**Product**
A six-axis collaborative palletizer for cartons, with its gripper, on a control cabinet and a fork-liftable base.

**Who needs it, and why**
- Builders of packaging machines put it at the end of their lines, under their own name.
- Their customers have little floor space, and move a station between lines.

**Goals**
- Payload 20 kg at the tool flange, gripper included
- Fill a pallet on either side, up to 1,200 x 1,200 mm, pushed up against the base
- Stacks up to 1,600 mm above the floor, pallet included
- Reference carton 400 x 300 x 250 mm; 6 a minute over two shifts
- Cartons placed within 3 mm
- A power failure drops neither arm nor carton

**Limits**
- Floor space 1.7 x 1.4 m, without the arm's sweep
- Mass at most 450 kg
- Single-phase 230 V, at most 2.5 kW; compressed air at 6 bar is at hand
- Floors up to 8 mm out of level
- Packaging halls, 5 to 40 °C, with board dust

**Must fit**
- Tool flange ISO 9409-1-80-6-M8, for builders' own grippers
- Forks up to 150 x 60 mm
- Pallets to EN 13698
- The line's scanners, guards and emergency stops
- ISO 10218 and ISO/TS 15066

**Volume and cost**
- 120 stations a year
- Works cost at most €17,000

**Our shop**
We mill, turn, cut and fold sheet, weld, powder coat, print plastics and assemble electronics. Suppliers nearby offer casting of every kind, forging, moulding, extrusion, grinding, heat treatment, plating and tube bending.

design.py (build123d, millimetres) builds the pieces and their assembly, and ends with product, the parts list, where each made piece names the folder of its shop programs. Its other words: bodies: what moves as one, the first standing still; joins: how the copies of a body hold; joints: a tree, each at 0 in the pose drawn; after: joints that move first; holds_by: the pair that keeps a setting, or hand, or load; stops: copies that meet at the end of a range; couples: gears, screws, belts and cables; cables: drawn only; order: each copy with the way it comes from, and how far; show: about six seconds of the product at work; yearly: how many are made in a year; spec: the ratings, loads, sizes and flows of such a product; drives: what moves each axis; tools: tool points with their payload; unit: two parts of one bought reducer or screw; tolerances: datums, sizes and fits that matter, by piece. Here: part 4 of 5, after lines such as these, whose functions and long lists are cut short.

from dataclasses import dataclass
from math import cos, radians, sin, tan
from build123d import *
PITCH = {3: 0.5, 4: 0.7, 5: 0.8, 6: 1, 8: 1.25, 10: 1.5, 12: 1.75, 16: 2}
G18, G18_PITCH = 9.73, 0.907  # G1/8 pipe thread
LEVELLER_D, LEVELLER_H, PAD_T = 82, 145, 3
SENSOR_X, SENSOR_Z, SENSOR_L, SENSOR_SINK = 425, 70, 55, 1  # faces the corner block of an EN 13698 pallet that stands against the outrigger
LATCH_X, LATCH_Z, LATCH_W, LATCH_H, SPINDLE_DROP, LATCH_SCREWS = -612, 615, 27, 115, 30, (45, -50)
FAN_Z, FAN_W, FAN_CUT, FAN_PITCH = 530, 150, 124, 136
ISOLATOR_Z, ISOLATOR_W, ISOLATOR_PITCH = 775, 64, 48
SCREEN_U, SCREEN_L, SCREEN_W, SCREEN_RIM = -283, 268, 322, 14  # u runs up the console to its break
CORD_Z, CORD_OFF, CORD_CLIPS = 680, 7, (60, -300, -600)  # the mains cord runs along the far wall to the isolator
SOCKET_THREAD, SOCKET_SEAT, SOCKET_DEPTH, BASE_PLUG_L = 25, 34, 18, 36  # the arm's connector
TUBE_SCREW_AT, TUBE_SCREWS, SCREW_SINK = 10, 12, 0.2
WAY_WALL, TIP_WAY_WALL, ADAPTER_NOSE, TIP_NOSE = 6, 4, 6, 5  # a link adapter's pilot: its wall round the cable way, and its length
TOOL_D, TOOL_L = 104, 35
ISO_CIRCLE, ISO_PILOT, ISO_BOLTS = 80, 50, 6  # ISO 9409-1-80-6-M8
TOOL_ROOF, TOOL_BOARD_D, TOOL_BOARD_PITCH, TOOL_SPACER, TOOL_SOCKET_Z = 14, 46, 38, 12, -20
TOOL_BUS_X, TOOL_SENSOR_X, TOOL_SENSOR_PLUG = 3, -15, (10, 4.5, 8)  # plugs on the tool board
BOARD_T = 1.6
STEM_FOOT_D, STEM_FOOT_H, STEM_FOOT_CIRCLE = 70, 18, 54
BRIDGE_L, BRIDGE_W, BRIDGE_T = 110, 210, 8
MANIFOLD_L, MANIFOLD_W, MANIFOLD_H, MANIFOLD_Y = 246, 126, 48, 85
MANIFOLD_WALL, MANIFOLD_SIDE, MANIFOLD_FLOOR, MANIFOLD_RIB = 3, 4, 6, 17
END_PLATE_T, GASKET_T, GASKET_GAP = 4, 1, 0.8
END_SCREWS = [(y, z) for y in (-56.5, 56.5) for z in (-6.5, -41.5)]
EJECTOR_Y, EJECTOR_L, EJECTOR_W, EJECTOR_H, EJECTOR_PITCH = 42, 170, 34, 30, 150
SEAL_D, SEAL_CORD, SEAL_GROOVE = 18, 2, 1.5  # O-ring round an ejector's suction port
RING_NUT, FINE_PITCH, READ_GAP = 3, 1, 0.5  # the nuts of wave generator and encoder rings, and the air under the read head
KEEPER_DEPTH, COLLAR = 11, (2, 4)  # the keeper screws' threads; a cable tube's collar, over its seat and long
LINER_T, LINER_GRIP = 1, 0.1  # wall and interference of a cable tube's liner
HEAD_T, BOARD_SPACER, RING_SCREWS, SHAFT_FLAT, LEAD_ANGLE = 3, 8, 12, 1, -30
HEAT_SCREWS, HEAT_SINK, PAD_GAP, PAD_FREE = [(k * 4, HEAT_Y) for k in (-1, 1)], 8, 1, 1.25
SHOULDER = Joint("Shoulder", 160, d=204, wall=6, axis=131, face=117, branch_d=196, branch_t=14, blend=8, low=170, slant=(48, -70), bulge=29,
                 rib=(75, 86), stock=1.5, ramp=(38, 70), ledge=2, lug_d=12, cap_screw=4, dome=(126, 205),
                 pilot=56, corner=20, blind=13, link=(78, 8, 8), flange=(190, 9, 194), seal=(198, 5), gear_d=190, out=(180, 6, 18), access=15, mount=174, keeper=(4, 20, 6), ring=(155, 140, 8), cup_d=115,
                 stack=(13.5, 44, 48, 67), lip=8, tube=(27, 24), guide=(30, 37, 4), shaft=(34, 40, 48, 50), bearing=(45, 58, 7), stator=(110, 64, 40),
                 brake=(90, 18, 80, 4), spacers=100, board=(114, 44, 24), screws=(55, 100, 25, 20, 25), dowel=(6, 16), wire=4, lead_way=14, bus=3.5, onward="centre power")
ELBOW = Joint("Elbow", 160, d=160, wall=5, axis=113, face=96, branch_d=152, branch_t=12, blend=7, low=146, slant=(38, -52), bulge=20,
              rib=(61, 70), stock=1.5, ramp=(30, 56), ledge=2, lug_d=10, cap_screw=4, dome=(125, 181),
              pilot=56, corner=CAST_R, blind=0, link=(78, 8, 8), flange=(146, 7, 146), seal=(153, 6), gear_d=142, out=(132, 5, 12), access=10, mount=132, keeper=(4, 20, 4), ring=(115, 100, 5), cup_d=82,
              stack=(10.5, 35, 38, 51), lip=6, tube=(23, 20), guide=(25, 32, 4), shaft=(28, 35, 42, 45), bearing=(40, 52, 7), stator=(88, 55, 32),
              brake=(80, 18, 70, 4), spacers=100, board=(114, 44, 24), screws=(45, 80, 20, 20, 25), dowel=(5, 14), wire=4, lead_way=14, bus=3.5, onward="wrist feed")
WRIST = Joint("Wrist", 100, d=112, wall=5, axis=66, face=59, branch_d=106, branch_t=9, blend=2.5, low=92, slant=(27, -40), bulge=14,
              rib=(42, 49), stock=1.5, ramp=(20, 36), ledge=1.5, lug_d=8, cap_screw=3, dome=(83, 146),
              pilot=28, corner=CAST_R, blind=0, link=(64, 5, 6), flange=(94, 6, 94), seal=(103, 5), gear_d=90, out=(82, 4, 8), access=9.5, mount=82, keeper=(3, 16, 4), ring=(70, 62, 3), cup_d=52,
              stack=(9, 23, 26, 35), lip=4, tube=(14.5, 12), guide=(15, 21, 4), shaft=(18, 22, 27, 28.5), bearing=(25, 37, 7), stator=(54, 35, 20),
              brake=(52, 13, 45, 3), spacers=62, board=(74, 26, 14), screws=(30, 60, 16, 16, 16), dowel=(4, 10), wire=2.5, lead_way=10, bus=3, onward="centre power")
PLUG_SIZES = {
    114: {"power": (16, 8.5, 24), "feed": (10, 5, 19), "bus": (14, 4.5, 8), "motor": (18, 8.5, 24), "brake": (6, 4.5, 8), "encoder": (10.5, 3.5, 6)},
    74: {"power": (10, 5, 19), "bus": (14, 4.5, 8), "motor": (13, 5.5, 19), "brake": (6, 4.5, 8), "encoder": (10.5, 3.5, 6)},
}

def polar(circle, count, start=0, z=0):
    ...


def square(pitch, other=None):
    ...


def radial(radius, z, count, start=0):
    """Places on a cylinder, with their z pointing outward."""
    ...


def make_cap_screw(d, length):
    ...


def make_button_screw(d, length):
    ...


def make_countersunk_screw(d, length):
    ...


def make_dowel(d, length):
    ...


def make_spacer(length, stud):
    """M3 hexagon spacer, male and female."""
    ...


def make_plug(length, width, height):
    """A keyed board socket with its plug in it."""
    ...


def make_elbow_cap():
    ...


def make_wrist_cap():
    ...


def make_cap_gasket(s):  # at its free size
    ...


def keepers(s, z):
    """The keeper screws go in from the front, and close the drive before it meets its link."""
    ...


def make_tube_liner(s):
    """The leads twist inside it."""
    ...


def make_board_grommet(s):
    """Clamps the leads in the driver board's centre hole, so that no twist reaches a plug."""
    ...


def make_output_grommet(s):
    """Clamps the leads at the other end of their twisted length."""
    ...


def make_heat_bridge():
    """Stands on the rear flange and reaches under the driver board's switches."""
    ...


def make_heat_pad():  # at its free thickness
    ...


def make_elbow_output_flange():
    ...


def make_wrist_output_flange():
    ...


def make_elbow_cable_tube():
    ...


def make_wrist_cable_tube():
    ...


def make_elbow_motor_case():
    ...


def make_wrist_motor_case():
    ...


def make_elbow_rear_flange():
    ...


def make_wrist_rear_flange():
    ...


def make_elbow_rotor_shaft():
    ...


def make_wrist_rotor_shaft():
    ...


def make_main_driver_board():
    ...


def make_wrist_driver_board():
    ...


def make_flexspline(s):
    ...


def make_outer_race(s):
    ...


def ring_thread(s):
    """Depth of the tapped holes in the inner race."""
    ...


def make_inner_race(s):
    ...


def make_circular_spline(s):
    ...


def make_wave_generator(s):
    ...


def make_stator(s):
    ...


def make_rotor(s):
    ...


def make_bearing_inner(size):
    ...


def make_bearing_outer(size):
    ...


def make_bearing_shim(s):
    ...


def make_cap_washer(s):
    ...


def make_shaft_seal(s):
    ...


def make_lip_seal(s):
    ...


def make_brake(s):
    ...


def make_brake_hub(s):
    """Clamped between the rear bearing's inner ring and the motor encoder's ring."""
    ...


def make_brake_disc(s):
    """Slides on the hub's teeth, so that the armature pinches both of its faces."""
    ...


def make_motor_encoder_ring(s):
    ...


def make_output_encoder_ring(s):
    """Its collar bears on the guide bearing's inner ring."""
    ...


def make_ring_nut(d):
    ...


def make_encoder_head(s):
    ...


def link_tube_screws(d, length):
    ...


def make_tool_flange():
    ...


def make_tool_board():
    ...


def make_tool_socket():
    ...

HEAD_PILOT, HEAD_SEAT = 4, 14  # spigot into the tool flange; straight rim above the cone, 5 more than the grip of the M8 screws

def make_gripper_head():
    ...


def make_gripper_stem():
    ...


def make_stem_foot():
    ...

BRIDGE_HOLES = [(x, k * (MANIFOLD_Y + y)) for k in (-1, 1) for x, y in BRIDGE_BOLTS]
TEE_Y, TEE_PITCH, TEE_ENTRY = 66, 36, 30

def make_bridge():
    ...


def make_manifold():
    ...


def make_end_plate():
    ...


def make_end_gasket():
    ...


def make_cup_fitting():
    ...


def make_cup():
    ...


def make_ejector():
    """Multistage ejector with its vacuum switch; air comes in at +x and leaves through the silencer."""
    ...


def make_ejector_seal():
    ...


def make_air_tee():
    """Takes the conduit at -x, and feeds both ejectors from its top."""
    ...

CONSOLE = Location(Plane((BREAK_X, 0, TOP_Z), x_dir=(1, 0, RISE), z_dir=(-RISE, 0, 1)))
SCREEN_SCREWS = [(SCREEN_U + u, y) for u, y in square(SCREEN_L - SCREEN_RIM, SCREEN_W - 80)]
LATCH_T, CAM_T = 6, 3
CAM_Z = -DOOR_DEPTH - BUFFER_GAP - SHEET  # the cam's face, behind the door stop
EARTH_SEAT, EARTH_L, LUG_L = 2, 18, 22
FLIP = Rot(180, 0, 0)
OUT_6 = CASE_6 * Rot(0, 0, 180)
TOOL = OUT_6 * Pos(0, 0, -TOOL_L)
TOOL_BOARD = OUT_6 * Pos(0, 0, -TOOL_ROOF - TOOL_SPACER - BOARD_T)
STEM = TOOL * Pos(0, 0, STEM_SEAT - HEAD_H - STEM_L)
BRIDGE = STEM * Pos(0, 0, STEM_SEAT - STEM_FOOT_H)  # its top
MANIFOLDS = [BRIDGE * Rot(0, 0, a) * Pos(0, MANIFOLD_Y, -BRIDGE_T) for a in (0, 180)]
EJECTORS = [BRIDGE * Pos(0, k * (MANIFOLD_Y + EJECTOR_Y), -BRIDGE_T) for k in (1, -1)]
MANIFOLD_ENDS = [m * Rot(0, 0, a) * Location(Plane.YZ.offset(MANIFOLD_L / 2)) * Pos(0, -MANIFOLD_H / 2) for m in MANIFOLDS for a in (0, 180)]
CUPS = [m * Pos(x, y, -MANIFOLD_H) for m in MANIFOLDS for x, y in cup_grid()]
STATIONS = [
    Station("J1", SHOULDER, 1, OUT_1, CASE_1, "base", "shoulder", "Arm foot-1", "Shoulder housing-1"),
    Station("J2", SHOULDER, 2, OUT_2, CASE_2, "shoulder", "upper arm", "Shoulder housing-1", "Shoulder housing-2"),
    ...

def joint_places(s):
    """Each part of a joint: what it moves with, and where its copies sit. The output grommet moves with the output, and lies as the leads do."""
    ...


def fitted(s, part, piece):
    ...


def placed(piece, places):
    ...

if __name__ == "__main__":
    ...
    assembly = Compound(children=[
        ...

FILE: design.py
        *fitted(SHOULDER, "stator", make_stator(SHOULDER)),  # Shoulder stator
        *fitted(SHOULDER, "rotor", make_rotor(SHOULDER)),  # Shoulder rotor
        *fitted(SHOULDER, "bearing inner", make_bearing_inner(SHOULDER.bearing)),  # Shoulder bearing inner
        *fitted(SHOULDER, "bearing outer", make_bearing_outer(SHOULDER.bearing)),  # Shoulder bearing outer
        *fitted(SHOULDER, "shaft seal", make_shaft_seal(SHOULDER)),  # Shoulder shaft seal
        *fitted(SHOULDER, "lip seal", make_lip_seal(SHOULDER)),  # Shoulder lip seal
        *fitted(SHOULDER, "guide inner", make_bearing_inner(SHOULDER.guide)),  # Shoulder guide inner
        *fitted(SHOULDER, "guide outer", make_bearing_outer(SHOULDER.guide)),  # Shoulder guide outer
        *fitted(SHOULDER, "bearing shim", make_bearing_shim(SHOULDER)),  # Shoulder bearing shim
        *fitted(SHOULDER, "cap washer", make_cap_washer(SHOULDER)),  # Shoulder cap washer
        *fitted(SHOULDER, "brake", make_brake(SHOULDER)),  # Shoulder brake
        *fitted(SHOULDER, "brake hub", make_brake_hub(SHOULDER)),  # Shoulder brake hub
        *fitted(SHOULDER, "brake disc", make_brake_disc(SHOULDER)),  # Shoulder brake disc
        *fitted(SHOULDER, "motor encoder ring", make_motor_encoder_ring(SHOULDER)),  # Shoulder motor encoder ring
        *fitted(SHOULDER, "output encoder ring", make_output_encoder_ring(SHOULDER)),  # Shoulder output encoder ring
        *fitted(SHOULDER, "rotor nut", make_ring_nut(SHOULDER.tail)),  # Shoulder rotor nut
        *fitted(SHOULDER, "tube nut", make_ring_nut(SHOULDER.guide[0])),  # Shoulder tube nut
        *fitted(SHOULDER, "encoder head", make_encoder_head(SHOULDER)),  # Shoulder encoder head
        *fitted(SHOULDER, "heat bridge", make_heat_bridge()),  # Shoulder heat bridge
        *fitted(SHOULDER, "heat screw", make_cap_screw(3, 35)),  # Shoulder heat screw
        *fitted(SHOULDER, "heat pad", make_heat_pad()),  # Shoulder heat pad
        *fitted(SHOULDER, "cap gasket", make_cap_gasket(SHOULDER)),  # Shoulder cap gasket
        *fitted(SHOULDER, "output screw", make_cap_screw(SHOULDER.out[1], SHOULDER.screws[0])),  # Shoulder output screw
        *fitted(SHOULDER, "gear screw", make_cap_screw(SHOULDER.ring[2], SHOULDER.screws[1])),  # Shoulder gear screw
        *fitted(SHOULDER, "housing screw", make_cap_screw(SHOULDER.out[1], SHOULDER.screws[2])),  # Shoulder housing screw
        *fitted(SHOULDER, "brake screw", make_cap_screw(SHOULDER.brake[3], SHOULDER.screws[3])),  # Shoulder brake screw
        *fitted(SHOULDER, "output dowel", make_dowel(*SHOULDER.dowel)),  # Shoulder output dowel
        *fitted(SHOULDER, "case dowel", make_dowel(*SHOULDER.dowel)),  # Shoulder case dowel
        *fitted(SHOULDER, "encoder spacer", make_spacer(SHOULDER.head_z - SHOULDER.brake_z, 6)),  # Shoulder encoder spacer
        *fitted(SHOULDER, "board spacer", make_spacer(BOARD_SPACER, 8)),  # Shoulder board spacer
        *fitted(SHOULDER, "board screw", make_button_screw(3, 6)),  # Shoulder board screw
        *fitted(SHOULDER, "cap screw", make_button_screw(SHOULDER.cap_screw, 10)),  # Shoulder cap screw
        *fitted(SHOULDER, "power plug", make_plug(*PLUG_SIZES[SHOULDER.board[0]]["power"])),  # Shoulder power plug
        *fitted(SHOULDER, "bus plug", make_plug(*PLUG_SIZES[SHOULDER.board[0]]["bus"])),  # Shoulder bus plug
        *fitted(SHOULDER, "motor plug", make_plug(*PLUG_SIZES[SHOULDER.board[0]]["motor"])),  # Shoulder motor plug
        *fitted(SHOULDER, "brake plug", make_plug(*PLUG_SIZES[SHOULDER.board[0]]["brake"])),  # Shoulder brake plug
        *fitted(SHOULDER, "encoder plug", make_plug(*PLUG_SIZES[SHOULDER.board[0]]["encoder"])),  # Shoulder encoder plug
        *fitted(ELBOW, "output flange", make_elbow_output_flange()),  # Elbow output flange
        *fitted(ELBOW, "cable tube", make_elbow_cable_tube()),  # Elbow cable tube
        *fitted(ELBOW, "motor case", make_elbow_motor_case()),  # Elbow motor case
        *fitted(ELBOW, "rear flange", make_elbow_rear_flange()),  # Elbow rear flange
        *fitted(ELBOW, "rotor shaft", make_elbow_rotor_shaft()),  # Elbow rotor shaft
        *fitted(ELBOW, "cap", make_elbow_cap()),  # Elbow cap
        *fitted(ELBOW, "driver board", make_main_driver_board()),  # Elbow driver board
        *fitted(ELBOW, "flexspline", make_flexspline(ELBOW)),  # Elbow flexspline
        *fitted(ELBOW, "outer race", make_outer_race(ELBOW)),  # Elbow outer race
        *fitted(ELBOW, "inner race", make_inner_race(ELBOW)),  # Elbow inner race
        *fitted(ELBOW, "circular spline", make_circular_spline(ELBOW)),  # Elbow circular spline
        *fitted(ELBOW, "wave generator", make_wave_generator(ELBOW)),  # Elbow wave generator
        *fitted(ELBOW, "wave nut", make_ring_nut(ELBOW.shaft[1])),  # Elbow wave nut
        *fitted(ELBOW, "keeper screw", make_countersunk_screw(*ELBOW.keeper[:2])),  # Elbow keeper screw
        *fitted(ELBOW, "tube liner", make_tube_liner(ELBOW)),  # Elbow tube liner
        *fitted(ELBOW, "board grommet", make_board_grommet(ELBOW)),  # Elbow board grommet
        *fitted(ELBOW, "output grommet", make_output_grommet(ELBOW)),  # Elbow output grommet
        *fitted(ELBOW, "stator", make_stator(ELBOW)),  # Elbow stator
        *fitted(ELBOW, "rotor", make_rotor(ELBOW)),  # Elbow rotor
        *fitted(ELBOW, "bearing inner", make_bearing_inner(ELBOW.bearing)),  # Elbow bearing inner
        *fitted(ELBOW, "bearing outer", make_bearing_outer(ELBOW.bearing)),  # Elbow bearing outer
        *fitted(ELBOW, "shaft seal", make_shaft_seal(ELBOW)),  # Elbow shaft seal
        *fitted(ELBOW, "lip seal", make_lip_seal(ELBOW)),  # Elbow lip seal
        *fitted(ELBOW, "guide inner", make_bearing_inner(ELBOW.guide)),  # Elbow guide inner
        *fitted(ELBOW, "guide outer", make_bearing_outer(ELBOW.guide)),  # Elbow guide outer
        *fitted(ELBOW, "bearing shim", make_bearing_shim(ELBOW)),  # Elbow bearing shim
        *fitted(ELBOW, "cap washer", make_cap_washer(ELBOW)),  # Elbow cap washer
        *fitted(ELBOW, "brake", make_brake(ELBOW)),  # Elbow brake
        *fitted(ELBOW, "brake hub", make_brake_hub(ELBOW)),  # Elbow brake hub
        *fitted(ELBOW, "brake disc", make_brake_disc(ELBOW)),  # Elbow brake disc
        *fitted(ELBOW, "motor encoder ring", make_motor_encoder_ring(ELBOW)),  # Elbow motor encoder ring
        *fitted(ELBOW, "output encoder ring", make_output_encoder_ring(ELBOW)),  # Elbow output encoder ring
        *fitted(ELBOW, "rotor nut", make_ring_nut(ELBOW.tail)),  # Elbow rotor nut
        *fitted(ELBOW, "tube nut", make_ring_nut(ELBOW.guide[0])),  # Elbow tube nut
        *fitted(ELBOW, "encoder head", make_encoder_head(ELBOW)),  # Elbow encoder head
        *fitted(ELBOW, "heat bridge", make_heat_bridge()),  # Elbow heat bridge
        *fitted(ELBOW, "heat screw", make_cap_screw(3, 35)),  # Elbow heat screw
        *fitted(ELBOW, "heat pad", make_heat_pad()),  # Elbow heat pad
        *fitted(ELBOW, "cap gasket", make_cap_gasket(ELBOW)),  # Elbow cap gasket
        *fitted(ELBOW, "output screw", make_cap_screw(ELBOW.out[1], ELBOW.screws[0])),  # Elbow output screw
        *fitted(ELBOW, "gear screw", make_cap_screw(ELBOW.ring[2], ELBOW.screws[1])),  # Elbow gear screw
        *fitted(ELBOW, "housing screw", make_cap_screw(ELBOW.out[1], ELBOW.screws[2])),  # Elbow housing screw
        *fitted(ELBOW, "brake screw", make_cap_screw(ELBOW.brake[3], ELBOW.screws[3])),  # Elbow brake screw
        *fitted(ELBOW, "output dowel", make_dowel(*ELBOW.dowel)),  # Elbow output dowel
        *fitted(ELBOW, "case dowel", make_dowel(*ELBOW.dowel)),  # Elbow case dowel
        *fitted(ELBOW, "encoder spacer", make_spacer(ELBOW.head_z - ELBOW.brake_z, 6)),  # Elbow encoder spacer
        *fitted(ELBOW, "board spacer", make_spacer(BOARD_SPACER, 8)),  # Elbow board spacer
        *fitted(ELBOW, "board screw", make_button_screw(3, 6)),  # Elbow board screw
        *fitted(ELBOW, "cap screw", make_button_screw(ELBOW.cap_screw, 10)),  # Elbow cap screw
        *fitted(ELBOW, "power plug", make_plug(*PLUG_SIZES[ELBOW.board[0]]["power"])),  # Elbow power plug
        *fitted(ELBOW, "feed plug", make_plug(*PLUG_SIZES[ELBOW.board[0]]["feed"])),  # Elbow feed plug
        *fitted(ELBOW, "bus plug", make_plug(*PLUG_SIZES[ELBOW.board[0]]["bus"])),  # Elbow bus plug
        *fitted(ELBOW, "motor plug", make_plug(*PLUG_SIZES[ELBOW.board[0]]["motor"])),  # Elbow motor plug
        *fitted(ELBOW, "brake plug", make_plug(*PLUG_SIZES[ELBOW.board[0]]["brake"])),  # Elbow brake plug
        *fitted(ELBOW, "encoder plug", make_plug(*PLUG_SIZES[ELBOW.board[0]]["encoder"])),  # Elbow encoder plug
        *fitted(WRIST, "output flange", make_wrist_output_flange()),  # Wrist output flange
        *fitted(WRIST, "cable tube", make_wrist_cable_tube()),  # Wrist cable tube
        *fitted(WRIST, "motor case", make_wrist_motor_case()),  # Wrist motor case
        *fitted(WRIST, "rear flange", make_wrist_rear_flange()),  # Wrist rear flange
        *fitted(WRIST, "rotor shaft", make_wrist_rotor_shaft()),  # Wrist rotor shaft
        *fitted(WRIST, "cap", make_wrist_cap()),  # Wrist cap
        *fitted(WRIST, "driver board", make_wrist_driver_board()),  # Wrist driver board
        *fitted(WRIST, "flexspline", make_flexspline(WRIST)),  # Wrist flexspline
        *fitted(WRIST, "outer race", make_outer_race(WRIST)),  # Wrist outer race
        *fitted(WRIST, "inner race", make_inner_race(WRIST)),  # Wrist inner race
        *fitted(WRIST, "circular spline", make_circular_spline(WRIST)),  # Wrist circular spline
        *fitted(WRIST, "wave generator", make_wave_generator(WRIST)),  # Wrist wave generator
        *fitted(WRIST, "wave nut", make_ring_nut(WRIST.shaft[1])),  # Wrist wave nut
        *fitted(WRIST, "keeper screw", make_countersunk_screw(*WRIST.keeper[:2])),  # Wrist keeper screw
        *fitted(WRIST, "tube liner", make_tube_liner(WRIST)),  # Wrist tube liner
        *fitted(WRIST, "board grommet", make_board_grommet(WRIST)),  # Wrist board grommet
        *fitted(WRIST, "output grommet", make_output_grommet(WRIST)),  # Wrist output grommet
        *fitted(WRIST, "stator", make_stator(WRIST)),  # Wrist stator
        *fitted(WRIST, "rotor", make_rotor(WRIST)),  # Wrist rotor
        *fitted(WRIST, "bearing inner", make_bearing_inner(WRIST.bearing)),  # Wrist bearing inner
        *fitted(WRIST, "bearing outer", make_bearing_outer(WRIST.bearing)),  # Wrist bearing outer
        *fitted(WRIST, "shaft seal", make_shaft_seal(WRIST)),  # Wrist shaft seal
        *fitted(WRIST, "lip seal", make_lip_seal(WRIST)),  # Wrist lip seal
        *fitted(WRIST, "guide inner", make_bearing_inner(WRIST.guide)),  # Wrist guide inner
        *fitted(WRIST, "guide outer", make_bearing_outer(WRIST.guide)),  # Wrist guide outer
        *fitted(WRIST, "bearing shim", make_bearing_shim(WRIST)),  # Wrist bearing shim
        *fitted(WRIST, "cap washer", make_cap_washer(WRIST)),  # Wrist cap washer
        *fitted(WRIST, "brake", make_brake(WRIST)),  # Wrist brake
        *fitted(WRIST, "brake hub", make_brake_hub(WRIST)),  # Wrist brake hub
        *fitted(WRIST, "brake disc", make_brake_disc(WRIST)),  # Wrist brake disc
        *fitted(WRIST, "motor encoder ring", make_motor_encoder_ring(WRIST)),  # Wrist motor encoder ring
        *fitted(WRIST, "output encoder ring", make_output_encoder_ring(WRIST)),  # Wrist output encoder ring
        *fitted(WRIST, "rotor nut", make_ring_nut(WRIST.tail)),  # Wrist rotor nut
        *fitted(WRIST, "tube nut", make_ring_nut(WRIST.guide[0])),  # Wrist tube nut
        *fitted(WRIST, "encoder head", make_encoder_head(WRIST)),  # Wrist encoder head
        *fitted(WRIST, "cap gasket", make_cap_gasket(WRIST)),  # Wrist cap gasket
        *fitted(WRIST, "output screw", make_cap_screw(WRIST.out[1], WRIST.screws[0])),  # Wrist output screw
        *fitted(WRIST, "gear screw", make_cap_screw(WRIST.ring[2], WRIST.screws[1])),  # Wrist gear screw
        *fitted(WRIST, "housing screw", make_cap_screw(WRIST.out[1], WRIST.screws[2])),  # Wrist housing screw
        *fitted(WRIST, "brake screw", make_cap_screw(WRIST.brake[3], WRIST.screws[3])),  # Wrist brake screw
        *fitted(WRIST, "output dowel", make_dowel(*WRIST.dowel)),  # Wrist output dowel
        *fitted(WRIST, "case dowel", make_dowel(*WRIST.dowel)),  # Wrist case dowel
        *fitted(WRIST, "encoder spacer", make_spacer(WRIST.head_z - WRIST.brake_z, 6)),  # Wrist encoder spacer
        *fitted(WRIST, "board spacer", make_spacer(BOARD_SPACER, 8)),  # Wrist board spacer
        *fitted(WRIST, "board screw", make_button_screw(3, 6)),  # Wrist board screw
        *fitted(WRIST, "cap screw", make_button_screw(WRIST.cap_screw, 10)),  # Wrist cap screw
        *fitted(WRIST, "power plug", make_plug(*PLUG_SIZES[WRIST.board[0]]["power"])),  # Wrist power plug
        *fitted(WRIST, "bus plug", make_plug(*PLUG_SIZES[WRIST.board[0]]["bus"])),  # Wrist bus plug
        *fitted(WRIST, "motor plug", make_plug(*PLUG_SIZES[WRIST.board[0]]["motor"])),  # Wrist motor plug
        *fitted(WRIST, "brake plug", make_plug(*PLUG_SIZES[WRIST.board[0]]["brake"])),  # Wrist brake plug
        *fitted(WRIST, "encoder plug", make_plug(*PLUG_SIZES[WRIST.board[0]]["encoder"])),  # Wrist encoder plug
        OUT_6 * make_tool_flange(),  # Tool flange-1
        *placed(make_spacer(TOOL_SPACER, 6), [OUT_6 * spot * FLIP for spot in polar(TOOL_BOARD_PITCH, 2, 90, -TOOL_ROOF)]),  # Tool board spacer
        TOOL_BOARD * make_tool_board(),  # Tool board-1
        *placed(make_button_screw(3, 6), [TOOL_BOARD * spot * FLIP for spot in polar(TOOL_BOARD_PITCH, 2, 90)]),  # Tool board screw
        TOOL_BOARD * Pos(TOOL_BUS_X, 0, BOARD_T) * make_plug(*PLUG_SIZES[74]["bus"]),  # Tool bus plug-1
        TOOL_BOARD * Pos(TOOL_SENSOR_X, 0, BOARD_T) * make_plug(*TOOL_SENSOR_PLUG),  # Tool sensor plug-1
        OUT_6 * radial(TOOL_D / 2, TOOL_SOCKET_Z, 1, 180)[0] * make_tool_socket(),  # Tool socket-1
        TOOL * make_gripper_head(),  # Gripper head-1
        TOOL * Pos(ISO_CIRCLE / 2, 0, -8) * make_dowel(8, 16),  # Tool dowel-1
        *placed(make_cap_screw(8, 20), [TOOL * spot * FLIP for spot in polar(ISO_CIRCLE, ISO_BOLTS, 30, 5 - HEAD_SEAT)]),  # Gripper screw
        STEM * make_gripper_stem(),  # Gripper stem-1
        TOOL * Pos(0, 0, -12) * make_cap_screw(10, 25),  # Stem top screw-1
        BRIDGE * make_stem_foot(),  # Stem foot-1
        BRIDGE * FLIP * make_cap_screw(10, 30),  # Stem bottom screw-1
        BRIDGE * Pos(0, 0, -BRIDGE_T) * make_bridge(),  # Gripper bridge-1
        *placed(make_cap_screw(6, 16), [BRIDGE * spot for spot in polar(STEM_FOOT_CIRCLE, 4, 45, 8) + [Pos(*hole) for hole in BRIDGE_HOLES]]),  # Bridge screw
        *placed(make_manifold(), MANIFOLDS),  # Manifold
        *placed(make_end_gasket(), MANIFOLD_ENDS),  # End gasket
        *placed(make_end_plate(), [end * Pos(0, 0, GASKET_GAP) for end in MANIFOLD_ENDS]),  # End plate
        *placed(make_button_screw(4, 12), [end * Pos(y, z + MANIFOLD_H / 2, GASKET_GAP + END_PLATE_T) for end in MANIFOLD_ENDS for y, z in END_SCREWS]),  # End screw
        *placed(make_cup_fitting(), CUPS),  # Cup fitting
        *placed(make_cup(), CUPS),  # Cup
        *placed(make_ejector_seal(), [e * Pos(0, 0, SEAL_GROOVE / 2) for e in EJECTORS]),  # Ejector seal
        *placed(make_ejector(), EJECTORS),  # Ejector
        *placed(make_cap_screw(4, 16), [e * Pos(k * EJECTOR_PITCH / 2, 0, 8) for e in EJECTORS for k in (-1, 1)]),  # Ejector screw
        BRIDGE * Pos(0, TEE_Y) * make_air_tee(),  # Air tee-1
        *placed(make_cap_screw(4, 12), [BRIDGE * Pos(k * TEE_PITCH / 2, TEE_Y, 5) for k in (-1, 1)]),  # Tee screw
    ])


# ================================================================ pieces
WHITE, CREAM, BLACK, SILVER = "#f4f4f2 paint", "#ebe8dc paint", "#141416 paint", "aluminium"
STEEL, SHEET_STEEL, CAST, BAR = "mild steel S235", "steel DC01", "aluminium A356", "aluminium 6061-T6"  # the castings are heat treated to T6 before machining


def made(name, material, finish, folder=None):
    return {name: {"folder": folder or name.lower().replace(" ", "_"), "material": material, "finish": finish}}


def standard(name, size, finish=None):
    return {name: {"bought": size, **({"finish": finish} if finish else {})}}


def bought(name, what, material, finish, grams, threads=(), **more):
    return {name: {"bought": what, "material": material, "finish": finish, "grams": grams, **({"threads": list(threads)} if threads else {}), **more}}


def thread(male, d, z0, z1, at=(0, 0), pitch=None):
    return {"male": male, "d": d, "pitch": pitch or PITCH[d], "from": [*at[:2], z0], "to": [*at[:2], z1]}


def spacer_piece(name, length, stud):
    return bought(name, f"hexagon spacer M3 x {length}, male and female", "brass", "brass", round(length * 0.15, 1),
                  [thread(True, 3, 0, -stud), thread(False, 3, length, length - min(6.5, length - 0.5))])


def nut_piece(name, d, pitch, height):
    return bought(name, f"lock nut M{d} x {pitch}", "brass", "nickel", 5, [thread(False, d, height, 0, pitch=pitch)])


def ring_nut_piece(name, d):
    return bought(name, f"slotted ring nut M{d} x {FINE_PITCH}, {RING_NUT} high", "steel", "blackened steel", round(d / 5), [thread(False, d, RING_NUT, 0, pitch=FINE_PITCH)])


def grommet_piece(name, bore):
    return bought(name, f"split strain relief grommet for three leads, in a {bore} mm hole", "rubber EPDM", "black rubber", round(bore ** 2 / 90))


def heat_pieces(n):
    return {**made(f"{n} heat bridge", BAR, SILVER, "heat_bridge"), **standard(f"{n} heat screw", "ISO4762 M3x35"),
            **bought(f"{n} heat pad", f"self-adhesive thermal gap pad {PAD_FREE} thick, 3 W/mK, insulating", "silicone", "#8fa3b8 rubber", 2)}


def joint_pieces(s, size, motor, brake, bearing, guide, plugs, grams):
    n, g = s.name, dict(zip(("flex", "outer", "inner", "spline", "wave", "stator", "rotor", "brake", "hub", "disc"), grams))
    gear = f"strain wave reducer, hat type, size {size}, {s.ratio}:1, with crossed roller bearing"
    encoder = f"dual absolute magnetic encoder, 19 bit, {s.guide[0]} mm bore"
    ring_holes = [thread(False, s.ring[2], s.stack[2], s.stack[2] - ring_thread(s), tuple(spot.position)) for spot in polar(s.ring[1], RING_SCREWS, 15)]
    keeper_holes = [thread(False, s.keeper[0], s.stack[0], s.stack[0] + KEEPER_DEPTH, tuple(spot.position)) for spot in keepers(s, 0)]
    return {
        **made(f"{n} output flange", "aluminium 7075-T6", SILVER), **made(f"{n} cable tube", "aluminium 7075-T6", SILVER),
        **made(f"{n} motor case", BAR, SILVER), **made(f"{n} rear flange", BAR, SILVER), **made(f"{n} rotor shaft", "alloy steel 42CrMo4", "steel"),
        **made(f"{n} driver board", "FR4", "green", "wrist_driver_board" if s is WRIST else "main_driver_board"), **made(f"{n} cap", "ABS V0", "#1b1b1e plastic"),
        **bought(f"{n} flexspline", gear, "steel", "steel", g["flex"]), **bought(f"{n} outer race", gear, "steel", "steel", g["outer"], keeper_holes),
        **bought(f"{n} inner race", gear, "steel", "steel", g["inner"], ring_holes), **bought(f"{n} circular spline", gear, "steel", "steel", g["spline"]),
        **bought(f"{n} wave generator", gear, "steel", "steel", g["wave"]),
        **bought(f"{n} stator", motor, "steel", "copper", g["stator"]), **bought(f"{n} rotor", motor, "steel", "blackened steel", g["rotor"]),
        **bought(f"{n} brake", brake, "steel", "blackened steel", g["brake"]), **bought(f"{n} brake hub", brake, "steel", "steel", g["hub"]),
        **bought(f"{n} brake disc", brake, "steel", "steel", g["disc"]),
        **bought(f"{n} bearing inner", bearing, "steel", "steel", s.bearing[0] * 0.35), **bought(f"{n} bearing outer", bearing, "steel", "steel", s.bearing[0] * 0.55),
        **bought(f"{n} shaft seal", f"shaft seal G {s.bearing[0]} x {s.bearing[0] + 7} x 4", "rubber NBR", "black rubber", 3),
        **bought(f"{n} lip seal", f"rotary lip seal {s.flange[0]} x {s.seal[0]} x {s.seal[1]}", "rubber NBR", "#d8d8d6 rubber", s.seal[0] // 10),
        **bought(f"{n} cap gasket", "edge gasket cord, EPDM sponge", "foam", "black rubber", 2),
        **bought(f"{n} tube liner", f"PTFE sleeve {s.tube[1]} x {s.tube[1] - 2 * LINER_T} with a flared end", "PTFE", "white plastic", round(s.tube[1] * s.tube_z[1] / 155)),
        **grommet_piece(f"{n} board grommet", s.board[2]), **grommet_piece(f"{n} output grommet", s.tube[1]),
        **ring_nut_piece(f"{n} wave nut", s.shaft[1]), **standard(f"{n} keeper screw", "ISO10642 M%dx%d" % s.keeper[:2]),
        **bought(f"{n} guide inner", guide, "steel", "steel", s.guide[0] / 10), **bought(f"{n} guide outer", guide, "steel", "steel", s.guide[0] / 6),
        **ring_nut_piece(f"{n} rotor nut", s.tail), **ring_nut_piece(f"{n} tube nut", s.guide[0]),
        **bought(f"{n} motor encoder ring", encoder + ": motor ring", "aluminium", "#303030 plastic", s.shaft[1] // 2),
        **bought(f"{n} output encoder ring", encoder + ": output ring", "aluminium", "#303030 plastic", 3),
        **bought(f"{n} encoder head", encoder + ": read head", "FR4", "#15305c plastic", s.spacers // 3),
        **standard(f"{n} output screw", f"ISO4762 M{s.out[1]}x{s.screws[0]}"), **standard(f"{n} gear screw", f"ISO4762 M{s.ring[2]}x{s.screws[1]}"),
        **standard(f"{n} housing screw", f"ISO4762 M{s.out[1]}x{s.screws[2]}"), **standard(f"{n} brake screw", f"ISO4762 M{s.brake[3]}x{s.screws[3]}"),
        **standard(f"{n} output dowel", "ISO2338 %dx%d" % s.dowel), **standard(f"{n} case dowel", "ISO2338 %dx%d" % s.dowel),
        **standard(f"{n} board screw", "ISO7380 M3x6"), **standard(f"{n} cap screw", f"ISO7380 M{s.cap_screw}x10", "blackened steel"),
        **standard(f"{n} cap washer", f"NYLON M{s.cap_screw}", "black plastic"),
        **bought(f"{n} bearing shim", f"shim ring for a {s.bearing[1]} mm bearing seat, from a set in steps of 0.05", "steel", "steel", round(s.bearing[1] ** 2 / 1800, 1)),
        **spacer_piece(f"{n} encoder spacer", s.head_z - s.brake_z, 6), **spacer_piece(f"{n} board spacer", BOARD_SPACER, 8),
        **bought(f"{n} power plug", f"keyed power plug and socket {plugs[0]}", "PA6", "#e2b31c plastic", 5),
        **bought(f"{n} motor plug", f"keyed motor plug and socket {plugs[1]}", "PA6", "#e2b31c plastic", 5),
        **bought(f"{n} bus plug", "keyed plug and socket JST PH, 6 way", "PA6", "white plastic", 1),
        **bought(f"{n} brake plug", "keyed plug and socket JST PH, 2 way", "PA6", "white plastic", 1),
        **bought(f"{n} encoder plug", "keyed plug and socket JST ZH, 6 way", "PA6", "white plastic", 1),
    }


HINGE_UNIT, LATCH_UNIT = "concealed weld-on gooseneck hinge, 100 degrees", "flush quarter-turn cam latch with key lock"
SCREEN_UNIT, CUP_UNIT = "panel touch screen 14 inch, 24 V 18 W", "bellows suction cup 35 mm with G1/8 check valve fitting"
ISOLATOR_UNIT, POCKET_UNIT = "rotary isolator switch 2 pole 230 V 25 A, with terminal shrouds", "self-adhesive document pocket A5"
FAN_UNIT, GRILLE_THREADS = "filter fan 150 mm, 24 V 7 W", [thread(False, 4, 0, 9.5, spot) for spot in square(FAN_PITCH)]
FOOT_UNIT, CONNECTOR_UNIT = "levelling foot 80 mm, M16 stem, with anti-slip pad", "circular hybrid connector, 2 x 50 A and 6 signal contacts, M25 socket and plug"
AIR_THREADS = [thread(False, 4, 0, 8, (0, k * 30)) for k in (-1, 1)]
PIECES = {
    **{k: v for name in ("Deck", "Side plate", "Front plate", "Rear plate", "Fork tube", "Cross rib", "Foot bar", "Front rail", "Middle rail", "Rear rail", "Near outrigger", "Far outrigger", "Sole plate",
                         "Column", "Gusset", "Crown plate", "Riser") for k, v in made(name, STEEL, BLACK).items()},
    **{k: v for name in ("Cabinet wrap", "Console", "Rear panel", "Door stop", "Door") for k, v in made(name, SHEET_STEEL, CREAM).items()},
    **{k: v for name in ("Arm foot", "Shoulder housing", "Elbow housing", "Wrist housing", "Offset housing", "Upper arm root", "Upper arm neck", "Forearm root")
       for k, v in made(name, CAST, WHITE).items()},
    **{k: v for name in ("Upper arm tube", "Forearm tube", "Forearm tip") for k, v in made(name, BAR, WHITE).items()},
    **made("Floor frame", STEEL, CREAM), **made("Backplate post", STEEL, CREAM), **made("Backplate", STEEL, "zinc steel"),
    **made("Floor bracket", STEEL, BLACK), **made("Foot block", STEEL, "zinc steel"), **made("Foot bracket", STEEL, "#7fbf6a paint"), **made("Corner cap", "ABS V0", "#1b1b1e plastic"),
    **made("Tool flange", BAR, BLACK), **made("Tool board", "FR4", "green"), **made("Gripper head", BAR, BLACK), **made("Gripper stem", "steel C45", "blackened steel"),
    **made("Stem foot", BAR, BLACK), **made("Gripper bridge", "aluminium 5052-H32", BLACK),
    **made("Manifold", "aluminium 6063-T6", SILVER), **made("End plate", "aluminium 5052-H32", BLACK), **made("End gasket", "rubber NBR", "black rubber"),

    **joint_pieces(SHOULDER, 45, "frameless servo motor 110 mm, 48 V 1.5 kW, 6 Nm and 35 A rated to 2400 rpm, 3200 rpm at most, 12 Nm peak", "spring-applied brake 48 V 16 W, 6.5 Nm",
                   "ball bearing 6809-2RS C3, 45 x 58 x 7", "ball bearing 6706-2RS, 30 x 37 x 4", ("XT60", "3 way, 60 A"), (500, 2000, 1850, 1100, 1050, 1500, 330, 580, 45, 45)),
    **joint_pieces(ELBOW, 32, "frameless servo motor 88 mm, 48 V 750 W, 2.9 Nm and 17 A rated to 2400 rpm, 3200 rpm at most, 6.5 Nm peak", "spring-applied brake 48 V 12 W, 4 Nm",
                   "ball bearing 6808-2RS C3, 40 x 52 x 7", "ball bearing 6705-2RS, 25 x 32 x 4", ("XT60", "3 way, 60 A"), (250, 850, 850, 520, 380, 750, 190, 450, 40, 30)),
    **joint_pieces(WRIST, 20, "frameless servo motor 54 mm, 48 V 200 W, 0.65 Nm and 4.6 A rated, 1.7 Nm peak", "spring-applied brake 48 V 5 W, 1 Nm",
                   "ball bearing 6805-2RS C3, 25 x 37 x 7", "ball bearing 6702-2RS, 15 x 21 x 4", ("XT30", "MR30"), (80, 250, 200, 110, 100, 190, 45, 120, 18, 10)),
    **heat_pieces("Shoulder"), **heat_pieces("Elbow"), **bought("Elbow feed plug", "keyed power plug and socket XT30", "PA6", "#e2b31c plastic", 2),
    **{k: v for name, size in {
        "Outrigger screw": "ISO4762 M8x16", "Bracket screw": "ISO4762 M10x30", "Foot nut": "ISO4032 M16", "Foot washer": "ISO7089 M16", "Pedestal screw": "ISO4762 M10x25", "Riser screw": "ISO4762 M12x50",
        "Floor bracket screw": "ISO4762 M8x16", "Floor bracket washer": "ISO7089 M8",
        "Cabinet screw": "ISO4762 M6x16", "Latch screw": "ISO7380 M4x6", "Cam screw": "ISO7380 M4x8", "Screen screw": "ISO4762 M4x8", "Panel screw": "ISO4762 M4x10", "Air screw": "ISO7380 M4x8",
        "Backplate screw": "ISO4762 M6x12", "Earth nut": "ISO4032 M6", "Unit screw": "ISO7380 M4x6", "Rail screw": "ISO7380 M4x6", "Foot dowel": "ISO2338 8x20", "Root dowel": "ISO2338 6x16",
        "Elbow dowel": "ISO2338 5x14", "Tip dowel": "ISO2338 4x10", "Upper arm screw": "ISO4762 M8x25", "Corner screw": "ISO4762 M5x20", "Forearm tip screw": "ISO4762 M5x16",
        "Upper tube screw": "ISO10642 M4x10", "Forearm tube screw": "ISO10642 M4x10", "Tool board screw": "ISO7380 M3x6", "Tool dowel": "ISO2338 8x16",
        "Gripper screw": "ISO4762 M8x20", "Stem top screw": "ISO4762 M10x25", "Stem bottom screw": "ISO4762 M10x30", "Bridge screw": "ISO4762 M6x16",
        "End screw": "ISO7380 M4x12", "Ejector seal": "ORING 16x2", "Ejector screw": "ISO4762 M4x16", "Tee screw": "ISO4762 M4x12"}.items() for k, v in standard(name, size).items()},
    **standard("Foot screw", "ISO4762 M10x30", "blackened steel"), **standard("Corner cap washer", "NYLON M4", "black plastic"),
    **standard("Corner cap screw", "ISO7380 M4x10", "blackened steel"),
    **bought("Corner gasket", "edge gasket cord, EPDM sponge", "foam", "black rubber", 2),
    **bought("Door buffer", "self-adhesive EPDM sponge strip 12 x 4.5", "foam", "black rubber", 5),
    **bought("Door seal", "self-adhesive EPDM sponge strip 7 x 5", "foam", "black rubber", 15),
    **bought("Riser gasket", "self-adhesive EPDM sponge strip, 3 thick", "foam", "black rubber", 3),
    **bought("Grommet", "grommet for a 20 mm hole", "rubber EPDM", "black rubber", 3),
    **grommet_piece("Upper arm grommet", SHOULDER.pilot - 2 * WAY_WALL), **grommet_piece("Forearm grommet", WRIST.pilot - 2 * TIP_WAY_WALL),
    **bought("Upper arm cradle", "PE foam ring 107 x 18 x 40", "foam", "black rubber", 11), **bought("Forearm cradle", "PE foam ring 87 x 18 x 40", "foam", "black rubber", 7),
    **bought("Cord clip", "self-adhesive cable clip for a 10 mm cord", "PA6 V0", "black plastic", 3),
    **bought("Outrigger cap", "ribbed tube plug 180 x 80", "LDPE", "black plastic", 70),
    **bought("Levelling foot", FOOT_UNIT, "steel", "chrome", 500, [thread(True, 16, 24, LEVELLER_H)]), **bought("Foot pad", FOOT_UNIT, "rubber NBR", "black rubber", 20),
    **bought("Pallet sensor", "photoelectric sensor M18, 24 V 0.5 W", "PBT-GF30", "black plastic", 40, [thread(True, 18, 0, -SENSOR_L, pitch=1)]),
    **bought("Hinge base", HINGE_UNIT, STEEL, CREAM, 45), **bought("Hinge arm", HINGE_UNIT, STEEL, CREAM, 110),
    **bought("Latch body", LATCH_UNIT, "zinc", "black paint", 110, [thread(False, 4, 0, LATCH_T - 0.5, (0, SPINDLE_DROP + v)) for v in LATCH_SCREWS]),
    **bought("Latch handle", LATCH_UNIT, "zinc", "black paint", 50, [thread(False, 4, CAM_Z - 2.9, CAM_Z + 7.1)]),
    **bought("Latch cam", "latch cam 54 mm", "steel", "zinc steel", 25),
    **bought("Screen", SCREEN_UNIT, "aluminium", "#1c1c20 paint", 2400, [thread(False, 4, 0, 7, (u - SCREEN_U, y)) for u, y in SCREEN_SCREWS]),
    **bought("Screen glass", SCREEN_UNIT, "glass", "#3b3c44 plastic", 300),
    **bought("Button", "push button 19 mm, 24 V", "stainless steel 304", "#77787a paint", 25, [thread(True, 19, 0, -16, pitch=1)]),
    **bought("Recovery key", "key switch 19 mm, 24 V, spring return, two NO contacts", "stainless steel 304", "chrome", 45, [thread(True, 19, 0, -16, pitch=1)]),
    **bought("Emergency stop", "emergency stop button 22 mm, twist release, two NC contacts", "PA6", "#b3202a plastic", 50, [thread(True, 22, 0, -16, pitch=1)]),
    **bought("Signal lamp", "LED signal lamp 22 mm, 24 V 0.5 W", "PC", "#d9d9d4 plastic", 30, [thread(True, 22, 0, -14, pitch=1)]),
    **bought("Service port", "USB panel socket 22 mm", "PA6", "#55565a plastic", 20, [thread(True, 22, 0, -24, pitch=1)]),
    **bought("Sensor socket", "M12 panel socket, 4 way", "brass", "nickel", 20, [thread(True, 16, 0, -24, pitch=1.5)]),
    **bought("Safety socket", "M12 panel socket, 8 way", "brass", "nickel", 22, [thread(True, 16, 0, -24, pitch=1.5)]),
    **nut_piece("Button nut", 19, 1, 4), **nut_piece("Panel nut", 22, 1, 5), **nut_piece("Gland nut", 20, 1.5, 5), **nut_piece("Conduit nut", 25, 1.5, 5), **nut_piece("Socket nut", 16, 1.5, 4),
    **nut_piece("Sensor nut", 18, 1, 4),
    **bought("Fan grille", FAN_UNIT, "ABS V0", "#e4e4e0 plastic", 130, GRILLE_THREADS), **bought("Fan", FAN_UNIT, "PBT-GF30 V0", "#b8b8b4 plastic", 300),
    **bought("Grille catch", FAN_UNIT, "ABS V0", "#4a4e5c plastic", 1),
    **bought("Exhaust grille", "exhaust filter 150 mm", "ABS V0", "#e4e4e0 plastic", 130, GRILLE_THREADS),
    **bought("Isolator plate", ISOLATOR_UNIT, "PA6 V0", "#f0b81c plastic", 50, [thread(False, 4, 0, 9.5, spot) for spot in square(ISOLATOR_PITCH)]),
    **bought("Isolator knob", ISOLATOR_UNIT, "PA6 V0", "#c8262a plastic", 20), **bought("Isolator switch", ISOLATOR_UNIT, "PA6 V0", "grey plastic", 130),
    **bought("Pocket frame", POCKET_UNIT, "PVC", "#2c2f8c plastic", 40), **bought("Pocket window", POCKET_UNIT, "PVC", "#c3c6cc plastic", 40),
    **bought("Cable gland", "cable gland M20 x 1.5, 10 to 14 mm", "PA6", "black plastic", 12, [thread(True, 20, 0, -10, pitch=1.5)]),
    **bought("Mains gland", "cable gland M20 x 1.5, 6 to 12 mm", "PA6", "black plastic", 12, [thread(True, 20, 0, -10, pitch=1.5)]),
    **bought("Signal gland", "cable gland M20 x 1.5, with an insert for two 4 mm leads", "PA6", "black plastic", 12, [thread(True, 20, 0, -10, pitch=1.5)]),
    **bought("Base socket", CONNECTOR_UNIT, "zinc", "black paint", 45, [thread(True, SOCKET_THREAD, 0, -10, pitch=1.5)]), **bought("Base plug", CONNECTOR_UNIT, "zinc", "black paint", 60),
    **bought("Air bulkhead", "push-in bulkhead union, 10 mm tube", "brass", "nickel", 50, [thread(True, 20, 0, -10, pitch=1.5)]),
    **bought("Blanking plug", "blanking plug M20 x 1.5", "PA6", "#dedcd2 plastic", 5, [thread(True, 20, 0, -10, pitch=1.5)]),
    **bought("Conduit elbow", "conduit elbow fitting M25, 25 mm", "PA6", "black plastic", 35, [thread(True, 25, 0, -10, pitch=1.5)]),
    **bought("Filter regulator", "air filter regulator with 10 mm push-in ports and digital pressure switch, 24 V", "aluminium", "#c9cbcd paint", 520, AIR_THREADS),
    **bought("Air valve", "bistable solenoid valve 3/2 with 10 mm push-in ports, 24 V 3 W", "aluminium", SILVER, 250, AIR_THREADS),
    # the arm supply has its own two fans, which aren't drawn
    **bought("Arm supply", "power supply 230 V to 48 V, 2.4 kW, fused, cooled by its own fans", "aluminium", SILVER, 3300),
    **bought("Brake chopper", "braking chopper 48 V with 200 W resistor and thermal cut-out", "aluminium", "#c8a040 paint", 900),
    **bought("Controller", "robot controller with safety board and I/O, 24 V 40 W", "aluminium", "#34363a paint", 2500),
    **bought("DIN rail", "top hat rail EN 60715, 35 x 7.5", "steel", "zinc steel", 150), **bought("Wire duct", "slotted wire duct 40 x 60", "PVC", "grey plastic", 160),
    **bought("Breaker", "circuit breaker 2 pole C16, 230 V, rail clip", "PA6 V0", "white plastic", 230),
    **bought("Control supply", "power supply 230 V to 24 V, 120 W, rail clip", "aluminium", SILVER, 600),
    **bought("Contactor", "DC contactor 63 A with two force-guided auxiliary contacts and a mirror contact, 24 V coil, rail clip", "PA6 V0", "#44464a plastic", 480),
    **bought("Precharge module", "precharge module 48 V 50 A: 10 ohm resistor and a MOSFET bypass with a 24 V input, rail clip", "PA6 V0", "#44464a plastic", 180),
    **bought("Arm breaker", "DC circuit breaker 1 pole C20, 60 V, rail clip", "PA6 V0", "white plastic", 120),
    **bought("Safety controller", "safety controller 24 V, PL e, 20 inputs, 4 two-channel outputs with delay, rail clip", "PA6 V0", "#e8c21a plastic", 300),
    **bought("Fuse terminals", "three fuse terminals with 2 A fuses 5 x 20, 60 V DC, rail clip", "PA6 V0", "#44464a plastic", 60),
    **bought("Terminal strip", "terminal blocks with earth terminal, rail clip", "PA6 V0", "grey plastic", 300),
    **bought("Earth stud", "flanged weld-on earth stud M6", STEEL, "copper", 6, [thread(True, 6, EARTH_SEAT, EARTH_L)]),
    **bought("Earth lug", "crimp ring lug M6, 2.5 mm2", "copper", "nickel", 2), **bought("Earth lock washer", "serrated lock washer DIN 6798 A 6.4", "spring steel", "zinc steel", 0.4),
    **bought("Mains plug", "mains plug 230 V 16 A with earth", "PVC", "black plastic", 70),
    **bought("Upper arm band", "worm-drive band clamp 115 mm with conduit saddle", "stainless steel 304", "#2a2a2c paint", 50, flexible=True),
    **bought("Forearm band", "worm-drive band clamp 95 mm with conduit saddle", "stainless steel 304", "#2a2a2c paint", 45, flexible=True),
    **spacer_piece("Tool board spacer", TOOL_SPACER, 6), **bought("Tool bus plug", "keyed plug and socket JST PH, 6 way", "PA6", "white plastic", 1),
    **bought("Tool sensor plug", "keyed plug and socket JST PH, 4 way", "PA6", "white plastic", 1),
    **bought("Tool socket", "M8 socket with its plug, 4 way", "brass", "black plastic", 12, [thread(True, 8, 0, -14, pitch=1)]),
    **bought("Cup fitting", CUP_UNIT, "aluminium", SILVER, 5, [thread(True, G18, 0, MANIFOLD_FLOOR, pitch=G18_PITCH)]), **bought("Cup", CUP_UNIT, "silicone", "#1f6fe0 rubber", 9),
    **bought("Ejector", "multistage vacuum ejector, 150 L/min of air, with vacuum switch 24 V", "aluminium", SILVER, 280),
    **bought("Air tee", "conduit end block with a tee for 6 mm tube", "PA6", "black plastic", 40),
}


# ================================================================ bodies, joins and order of assembly
def copies(name, first, last=None):
    return [f"{name}-{k}" for k in (range(first, last + 1) if last else range(1, first + 1))]


def parts(j, *names):
    """The copies of those parts in one joint."""
    counts = {name: len(joint_places(j.size)[name][1]) for name in names}
    return [f"{j.size.name} {name}-{(j.number - 1) * n + k}" for name, n in counts.items() for k in range(1, n + 1)]


def point(frame, *local):
    return [round(v, 3) for v in (frame * Pos(*local)).position]


def way(frame, *local):
    return [round(v, 5) + 0 for v in ((frame * Pos(*(local or (0, 0, 1)))).position - frame.position).normalized()]


def put(names, direction=None, travel=300, **more):
    return {"put": names if isinstance(names, list) else [names], **({"from": list(direction), "travel": travel} if direction else {}), **more}


def group(name, *steps):
    return {"group": name, "steps": list(steps)}


UP, DOWN = (0, 0, 1), (0, 0, -1)
PLUG_PARTS = ("power plug", "feed plug", "bus plug", "motor plug", "brake plug", "encoder plug")
TOOL_PLUGS = ["Tool bus plug-1", "Tool sensor plug-1"]
EARTH_PARTS = ("Earth lug", "Earth lock washer", "Earth nut")
BODIES = {
    "base": [],
    "shoulder": ["Shoulder housing-1"],
    "upper arm": ["Shoulder housing-2", "Elbow housing-1", "Upper arm root-1", "Upper arm tube-1", "Upper arm neck-1", "Root dowel-1", "Elbow dowel-1",
                  *copies("Upper arm screw", 16), *copies("Upper tube screw", 2 * TUBE_SCREWS), *copies("Upper arm band", 2), *copies("Upper arm grommet", 2), "Upper arm cradle-1"],
    "forearm": ["Elbow housing-2", "Wrist housing-1", "Forearm root-1", "Forearm tube-1", "Forearm tip-1", "Elbow dowel-2", "Tip dowel-1", "Corner cap-1", "Corner gasket-1",
                *copies("Corner screw", 12), *copies("Corner cap washer", 4), *copies("Corner cap screw", 4),
                *copies("Forearm tip screw", 6), *copies("Forearm tube screw", 2 * TUBE_SCREWS), *copies("Forearm band", 2), "Forearm grommet-1", "Forearm cradle-1"],
    "wrist 1": ["Offset housing-1"],
    "wrist 2": ["Wrist housing-2"],
    "tool": [copy for name, n in {"Tool flange": 1, "Tool board spacer": 2, "Tool board": 1, "Tool board screw": 2, "Tool bus plug": 1, "Tool sensor plug": 1, "Tool socket": 1, "Gripper head": 1, "Tool dowel": 1,
                                  "Gripper screw": ISO_BOLTS, "Gripper stem": 1, "Stem top screw": 1, "Stem foot": 1, "Stem bottom screw": 1, "Gripper bridge": 1, "Bridge screw": 12,
                                  "Manifold": 2, "End gasket": 4, "End plate": 4, "End screw": 16, "Cup fitting": len(CUPS), "Cup": len(CUPS), "Ejector": 2, "Ejector seal": 2, "Ejector screw": 4,
                                  "Air tee": 1, "Tee screw": 2}.items() for copy in copies(name, n)],
    "door": ["Door-1", "Latch body-1", *copies("Hinge arm", 2), *copies("Latch screw", 2), *[f"{name}-5" for name in ("Earth stud", *EARTH_PARTS)]],
    "latch": ["Latch handle-1", "Latch cam-1", "Cam screw-1"],
}
for j in STATIONS:
    for part, (side, _) in joint_places(j.size).items():
        BODIES.setdefault({"output": j.output_body, "leads": j.output_body, "case": j.case_body, "rotor": f"{j.axis} rotor"}[side], []).extend(parts(j, part))


def joint_joins(j):
    """The seals are drawn at the size of their seats, and a plug as one piece with its soldered socket"""
    one = lambda name: parts(j, name)[0]
    return [
        [one("cable tube"), one("output flange"), "glue"], [one("output dowel"), j.link, "press"],
        [one("stator"), one("motor case"), "glue"], [one("shaft seal"), one("motor case"), "press"], [one("case dowel"), one("motor case"), "press"],
        [one("bearing outer"), one("motor case"), "press"], [one("lip seal"), j.housing, "press"], [one("cap gasket"), one("cap"), "glue"],
        [one("rotor"), one("rotor shaft"), "glue"], *[[pad, one("heat bridge"), "glue"] for pad in parts(j, "heat pad")],
        [one("tube liner"), one("cable tube"), "press"], [one("output grommet"), one("cable tube"), "press"], [one("board grommet"), one("driver board"), "press"],
        *[[inner, one("rotor shaft"), "press"] for inner in parts(j, "bearing inner")], *[[plug, one("driver board"), "solder"] for plug in parts(j, *PLUG_PARTS)],
    ]


def drive_steps(j):
    """A drive is built, run in and zeroed on the bench, and goes into its housing from the front as one unit. The wrist's board is wider than the pilot, and follows it."""
    rear, front = way(j.case), way(j.case, 0, 0, -1)
    add = lambda *names, side=rear: put(parts(j, *names), side)
    bearing = lambda k, side: put([parts(j, "bearing inner")[k], parts(j, "bearing outer")[k]], side)
    fit = lambda name, side=rear: put(f"@{j.axis} {name}", side)
    board, passes = [fit("board"), add("board screw")], j.size.board[0] < j.size.ring[0]
    seal, unit = [add("lip seal", side=front)], [fit("drive", front), add("housing screw")]
    return [
        group(f"{j.axis} shaft", put(parts(j, "rotor shaft")), add("rotor"), bearing(1, rear)),
        group(f"{j.axis} rear flange", put(parts(j, "rear flange")), add("bearing shim", side=front)),
        # a sleeve backs the front bearing's inner ring while the shaft is pressed in; the shaft seal follows from the front, over a thimble
        group(f"{j.axis} motor", put(parts(j, "motor case")), add("case dowel"), bearing(0, rear), add("stator"), fit("shaft"), fit("rear flange"), add("shaft seal", side=front),
              add("wave generator", side=front), add("wave nut", side=front), add("brake hub"), add("brake", "brake disc"), add("brake screw"), add("motor encoder ring"), add("rotor nut")),
        group(f"{j.axis} board", put(parts(j, "driver board")), add(*PLUG_PARTS), add("board grommet")),
        # the cable tube is bonded last, and cures while its guide bearing centres it
        group(f"{j.axis} drive", put(parts(j, "output flange")), add("flexspline", "outer race", "inner race", "circular spline"), add("keeper screw", side=front), fit("motor"), add("gear screw"),
              add("cable tube"), add("guide inner", "guide outer"), add("output encoder ring"), add("tube nut"), add("tube liner"), add("output grommet", side=front),
              add("encoder spacer"), add("encoder head"), *[add(name) for name in ("heat bridge", "heat screw", "heat pad") if parts(j, name)], add("board spacer"), *(board if passes else [])),
        # the shoulder's lip seal follows its drive, since the output flange's rim is wider than the seal's track
        *(unit + seal if j.size is SHOULDER else seal + unit), *([] if passes else board),
    ]


def output_dowel(j):
    return put(parts(j, "output dowel"), way(j.case))


def closing_steps(j):
    """The output screws go in from the cap's opening, past the finished drive, and join it to the next link."""
    add = lambda name: put(parts(j, name), way(j.case))
    return [add("output screw"), group(f"{j.axis} cap", put(parts(j, "cap")), add("cap gasket")), put(f"@{j.axis} cap", way(j.case)), add("cap washer"), add("cap screw")]


def onto_output(name, j):
    return [put(f"@{name}", way(j.case, 0, 0, -1)), *closing_steps(j)]


def tube_screw_steps(name, frame, d, length, end):
    spots = list(enumerate(link_tube_screws(d, length), 1))[end * TUBE_SCREWS:(end + 1) * TUBE_SCREWS]
    return [put(f"{name}-{k}", way(frame * spot), 30) for k, spot in spots]


def from_below(names, *first):
    """Into the cabinet through its open floor, then onto a panel. A fitter reaches in by the door"""
    return {"put": names, "path": [list(first), [0, 0, -1100]]}


JOINS = [
    # MIG fillet welds
    *[[copy, "Deck-1", "weld"] for copy in (*copies("Side plate", 2), "Front plate-1", "Rear plate-1", *copies("Cross rib", 2))],
    *[[copy, side, "weld"] for side in copies("Side plate", 2) for copy in ("Front plate-1", "Rear plate-1", *copies("Fork tube", 2), *copies("Foot bar", 2))],
    *[[f"{name} rail-{k}", f"Side plate-{k}", "weld"] for name in ("Front", "Middle", "Rear") for k in (1, 2)],
    *[[copy, "Column-1", "weld"] for copy in ("Sole plate-1", "Crown plate-1", *copies("Gusset", 4))], *[[copy, "Sole plate-1", "weld"] for copy in copies("Gusset", 4)],
    # TIG, with the outside seams ground flush
    *[[copy, "Cabinet wrap-1", "weld"] for copy in ("Console-1", "Rear panel-1", "Floor frame-1", "Door stop-1", *copies("Backplate post", 4), *copies("Hinge base", 2))],
    ["Console-1", "Rear panel-1", "weld"], *[[copy, "Door-1", "weld"] for copy in copies("Hinge arm", 2)],
    # stud welds
    *[[stud, piece, "weld"] for stud, piece in zip(copies("Earth stud", 5), ("Backplate-1", "Cabinet wrap-1", "Column-1", "Cabinet wrap-1", "Door-1"))],
    # fittings
    ["Outrigger cap-1", "Near outrigger-1", "press"], ["Outrigger cap-2", "Far outrigger-1", "press"],
    ["Screen glass-1", "Screen-1", "glue"], ["Pocket frame-1", "Cabinet wrap-1", "glue"], ["Door buffer-1", "Door stop-1", "glue"], ["Corner gasket-1", "Corner cap-1", "glue"],
    ["Door seal-1", "Cabinet wrap-1", "glue"], ["Riser gasket-1", "Console-1", "glue"], *[[copy, "Cabinet wrap-1", "glue"] for copy in copies("Cord clip", len(CORD_CLIPS))],
    # these snap onto the rail by their own spring clips
    *[[copy, "DIN rail-1", "clamp"] for copy in ("Breaker-1", "Control supply-1", *copies("Contactor", 2), "Precharge module-1", "Arm breaker-1", "Safety controller-1", "Fuse terminals-1", "Terminal strip-1")],
    # m6 dowels in H7 holes are drawn at their nominal size
    *[[copy, "Riser-1", "press"] for copy in copies("Foot dowel", 2)],
    ["Root dowel-1", "Shoulder housing-2", "press"], ["Elbow dowel-1", "Elbow housing-1", "press"], ["Elbow dowel-2", "Forearm root-1", "press"],
    ["Tip dowel-1", "Wrist housing-1", "press"], ["Tool dowel-1", "Gripper head-1", "press"],
    # structural epoxy at both ends of each tube; the screws clock the spigots while it cures, and back it up
    *[[f"{link} tube-1", f"{link} {end}-1", "glue"] for link, ends in (("Upper arm", ("root", "neck")), ("Forearm", ("root", "tip"))) for end in ends],
    # what holds the leads inside the links; the foam is drawn at the size of its seat
    ["Upper arm grommet-1", "Upper arm root-1", "press"], ["Upper arm grommet-2", "Upper arm neck-1", "press"], ["Forearm grommet-1", "Forearm tip-1", "press"],
    ["Upper arm cradle-1", "Upper arm tube-1", "press"], ["Forearm cradle-1", "Forearm tube-1", "press"],
    # bands, plugs and the insides of the joints
    *[[copy, "Upper arm tube-1", "clamp"] for copy in copies("Upper arm band", 2)], *[[copy, "Forearm tube-1", "clamp"] for copy in copies("Forearm band", 2)],
    *[[copy, "Tool board-1", "solder"] for copy in TOOL_PLUGS],
    *[join for j in STATIONS for join in joint_joins(j)],
]

J1, J2, J3, J4, J5, J6 = STATIONS
NEAR, FAR, AHEAD, BACK = (0, -1, 0), (0, 1, 0), (-1, 0, 0), (1, 0, 0)
SQUARE_TO_CONSOLE = way(CONSOLE)
UNDER_CONSOLE = [-60 * v for v in SQUARE_TO_CONSOLE]
ORDER = [
    put("Deck-1"), put("Side plate-1", NEAR), put(["Front plate-1", "Rear plate-1", *copies("Cross rib", 2)], DOWN), put([*copies("Fork tube", 2), *copies("Foot bar", 2)], DOWN),
    put("Side plate-2", FAR),
    put(["Front rail-1", "Middle rail-1", "Rear rail-1"], NEAR), put(["Front rail-2", "Middle rail-2", "Rear rail-2"], FAR),
    *[step for k, (name, out) in enumerate((("Near", NEAR), ("Far", FAR)), 1) for step in (
        group(f"{name} outrigger", put(f"{name} outrigger-1"), put(f"Foot block-{k}", out), put(f"Foot bracket-{k}", AHEAD), put(copies("Bracket screw", 2 * k - 1, 2 * k), AHEAD),
              put(f"Outrigger cap-{k}", out)),
        put(f"@{name} outrigger", BACK), put(f"Pallet sensor-{k}", out), {"put": [f"Sensor nut-{k}"], "path": [[-80 * v for v in out], [-300, 0, 0]]})],
    put(copies("Outrigger screw", 16), BACK), put("Grommet-1", UP),
    *[step for k in range(1, 7) for step in (group(f"foot {k}", put([f"Levelling foot-{k}", f"Foot pad-{k}"]), put(f"Foot nut-{k}", UP), put(f"Foot washer-{k}", UP)), put(f"@foot {k}", DOWN))],
    put(copies("Floor bracket", 2), BACK), put(copies("Floor bracket washer", 6), BACK), put(copies("Floor bracket screw", 6), BACK),
    group("pedestal", put("Sole plate-1"), put("Column-1", UP), put(copies("Gusset", 4), UP, 1100), put("Crown plate-1", UP),
          *[put(f"{name}-3", AHEAD) for name in ("Earth stud", *EARTH_PARTS)]),
    put("@pedestal", UP), put(copies("Pedestal screw", 8), UP, 60),
    group("backplate", put("Backplate-1"), put("Earth stud-1", NEAR),
          put(["Arm supply-1", "Brake chopper-1", "Controller-1", "DIN rail-1", *copies("Wire duct", 2)], NEAR),
          put([*copies("Unit screw", 12), *copies("Rail screw", 6)], NEAR), *[put(f"{name}-1", NEAR) for name in EARTH_PARTS],
          *[put(copy, AHEAD, 500) for copy in ("Terminal strip-1", "Fuse terminals-1", "Safety controller-1", "Arm breaker-1", "Precharge module-1", "Contactor-2", "Contactor-1", "Control supply-1", "Breaker-1")]),
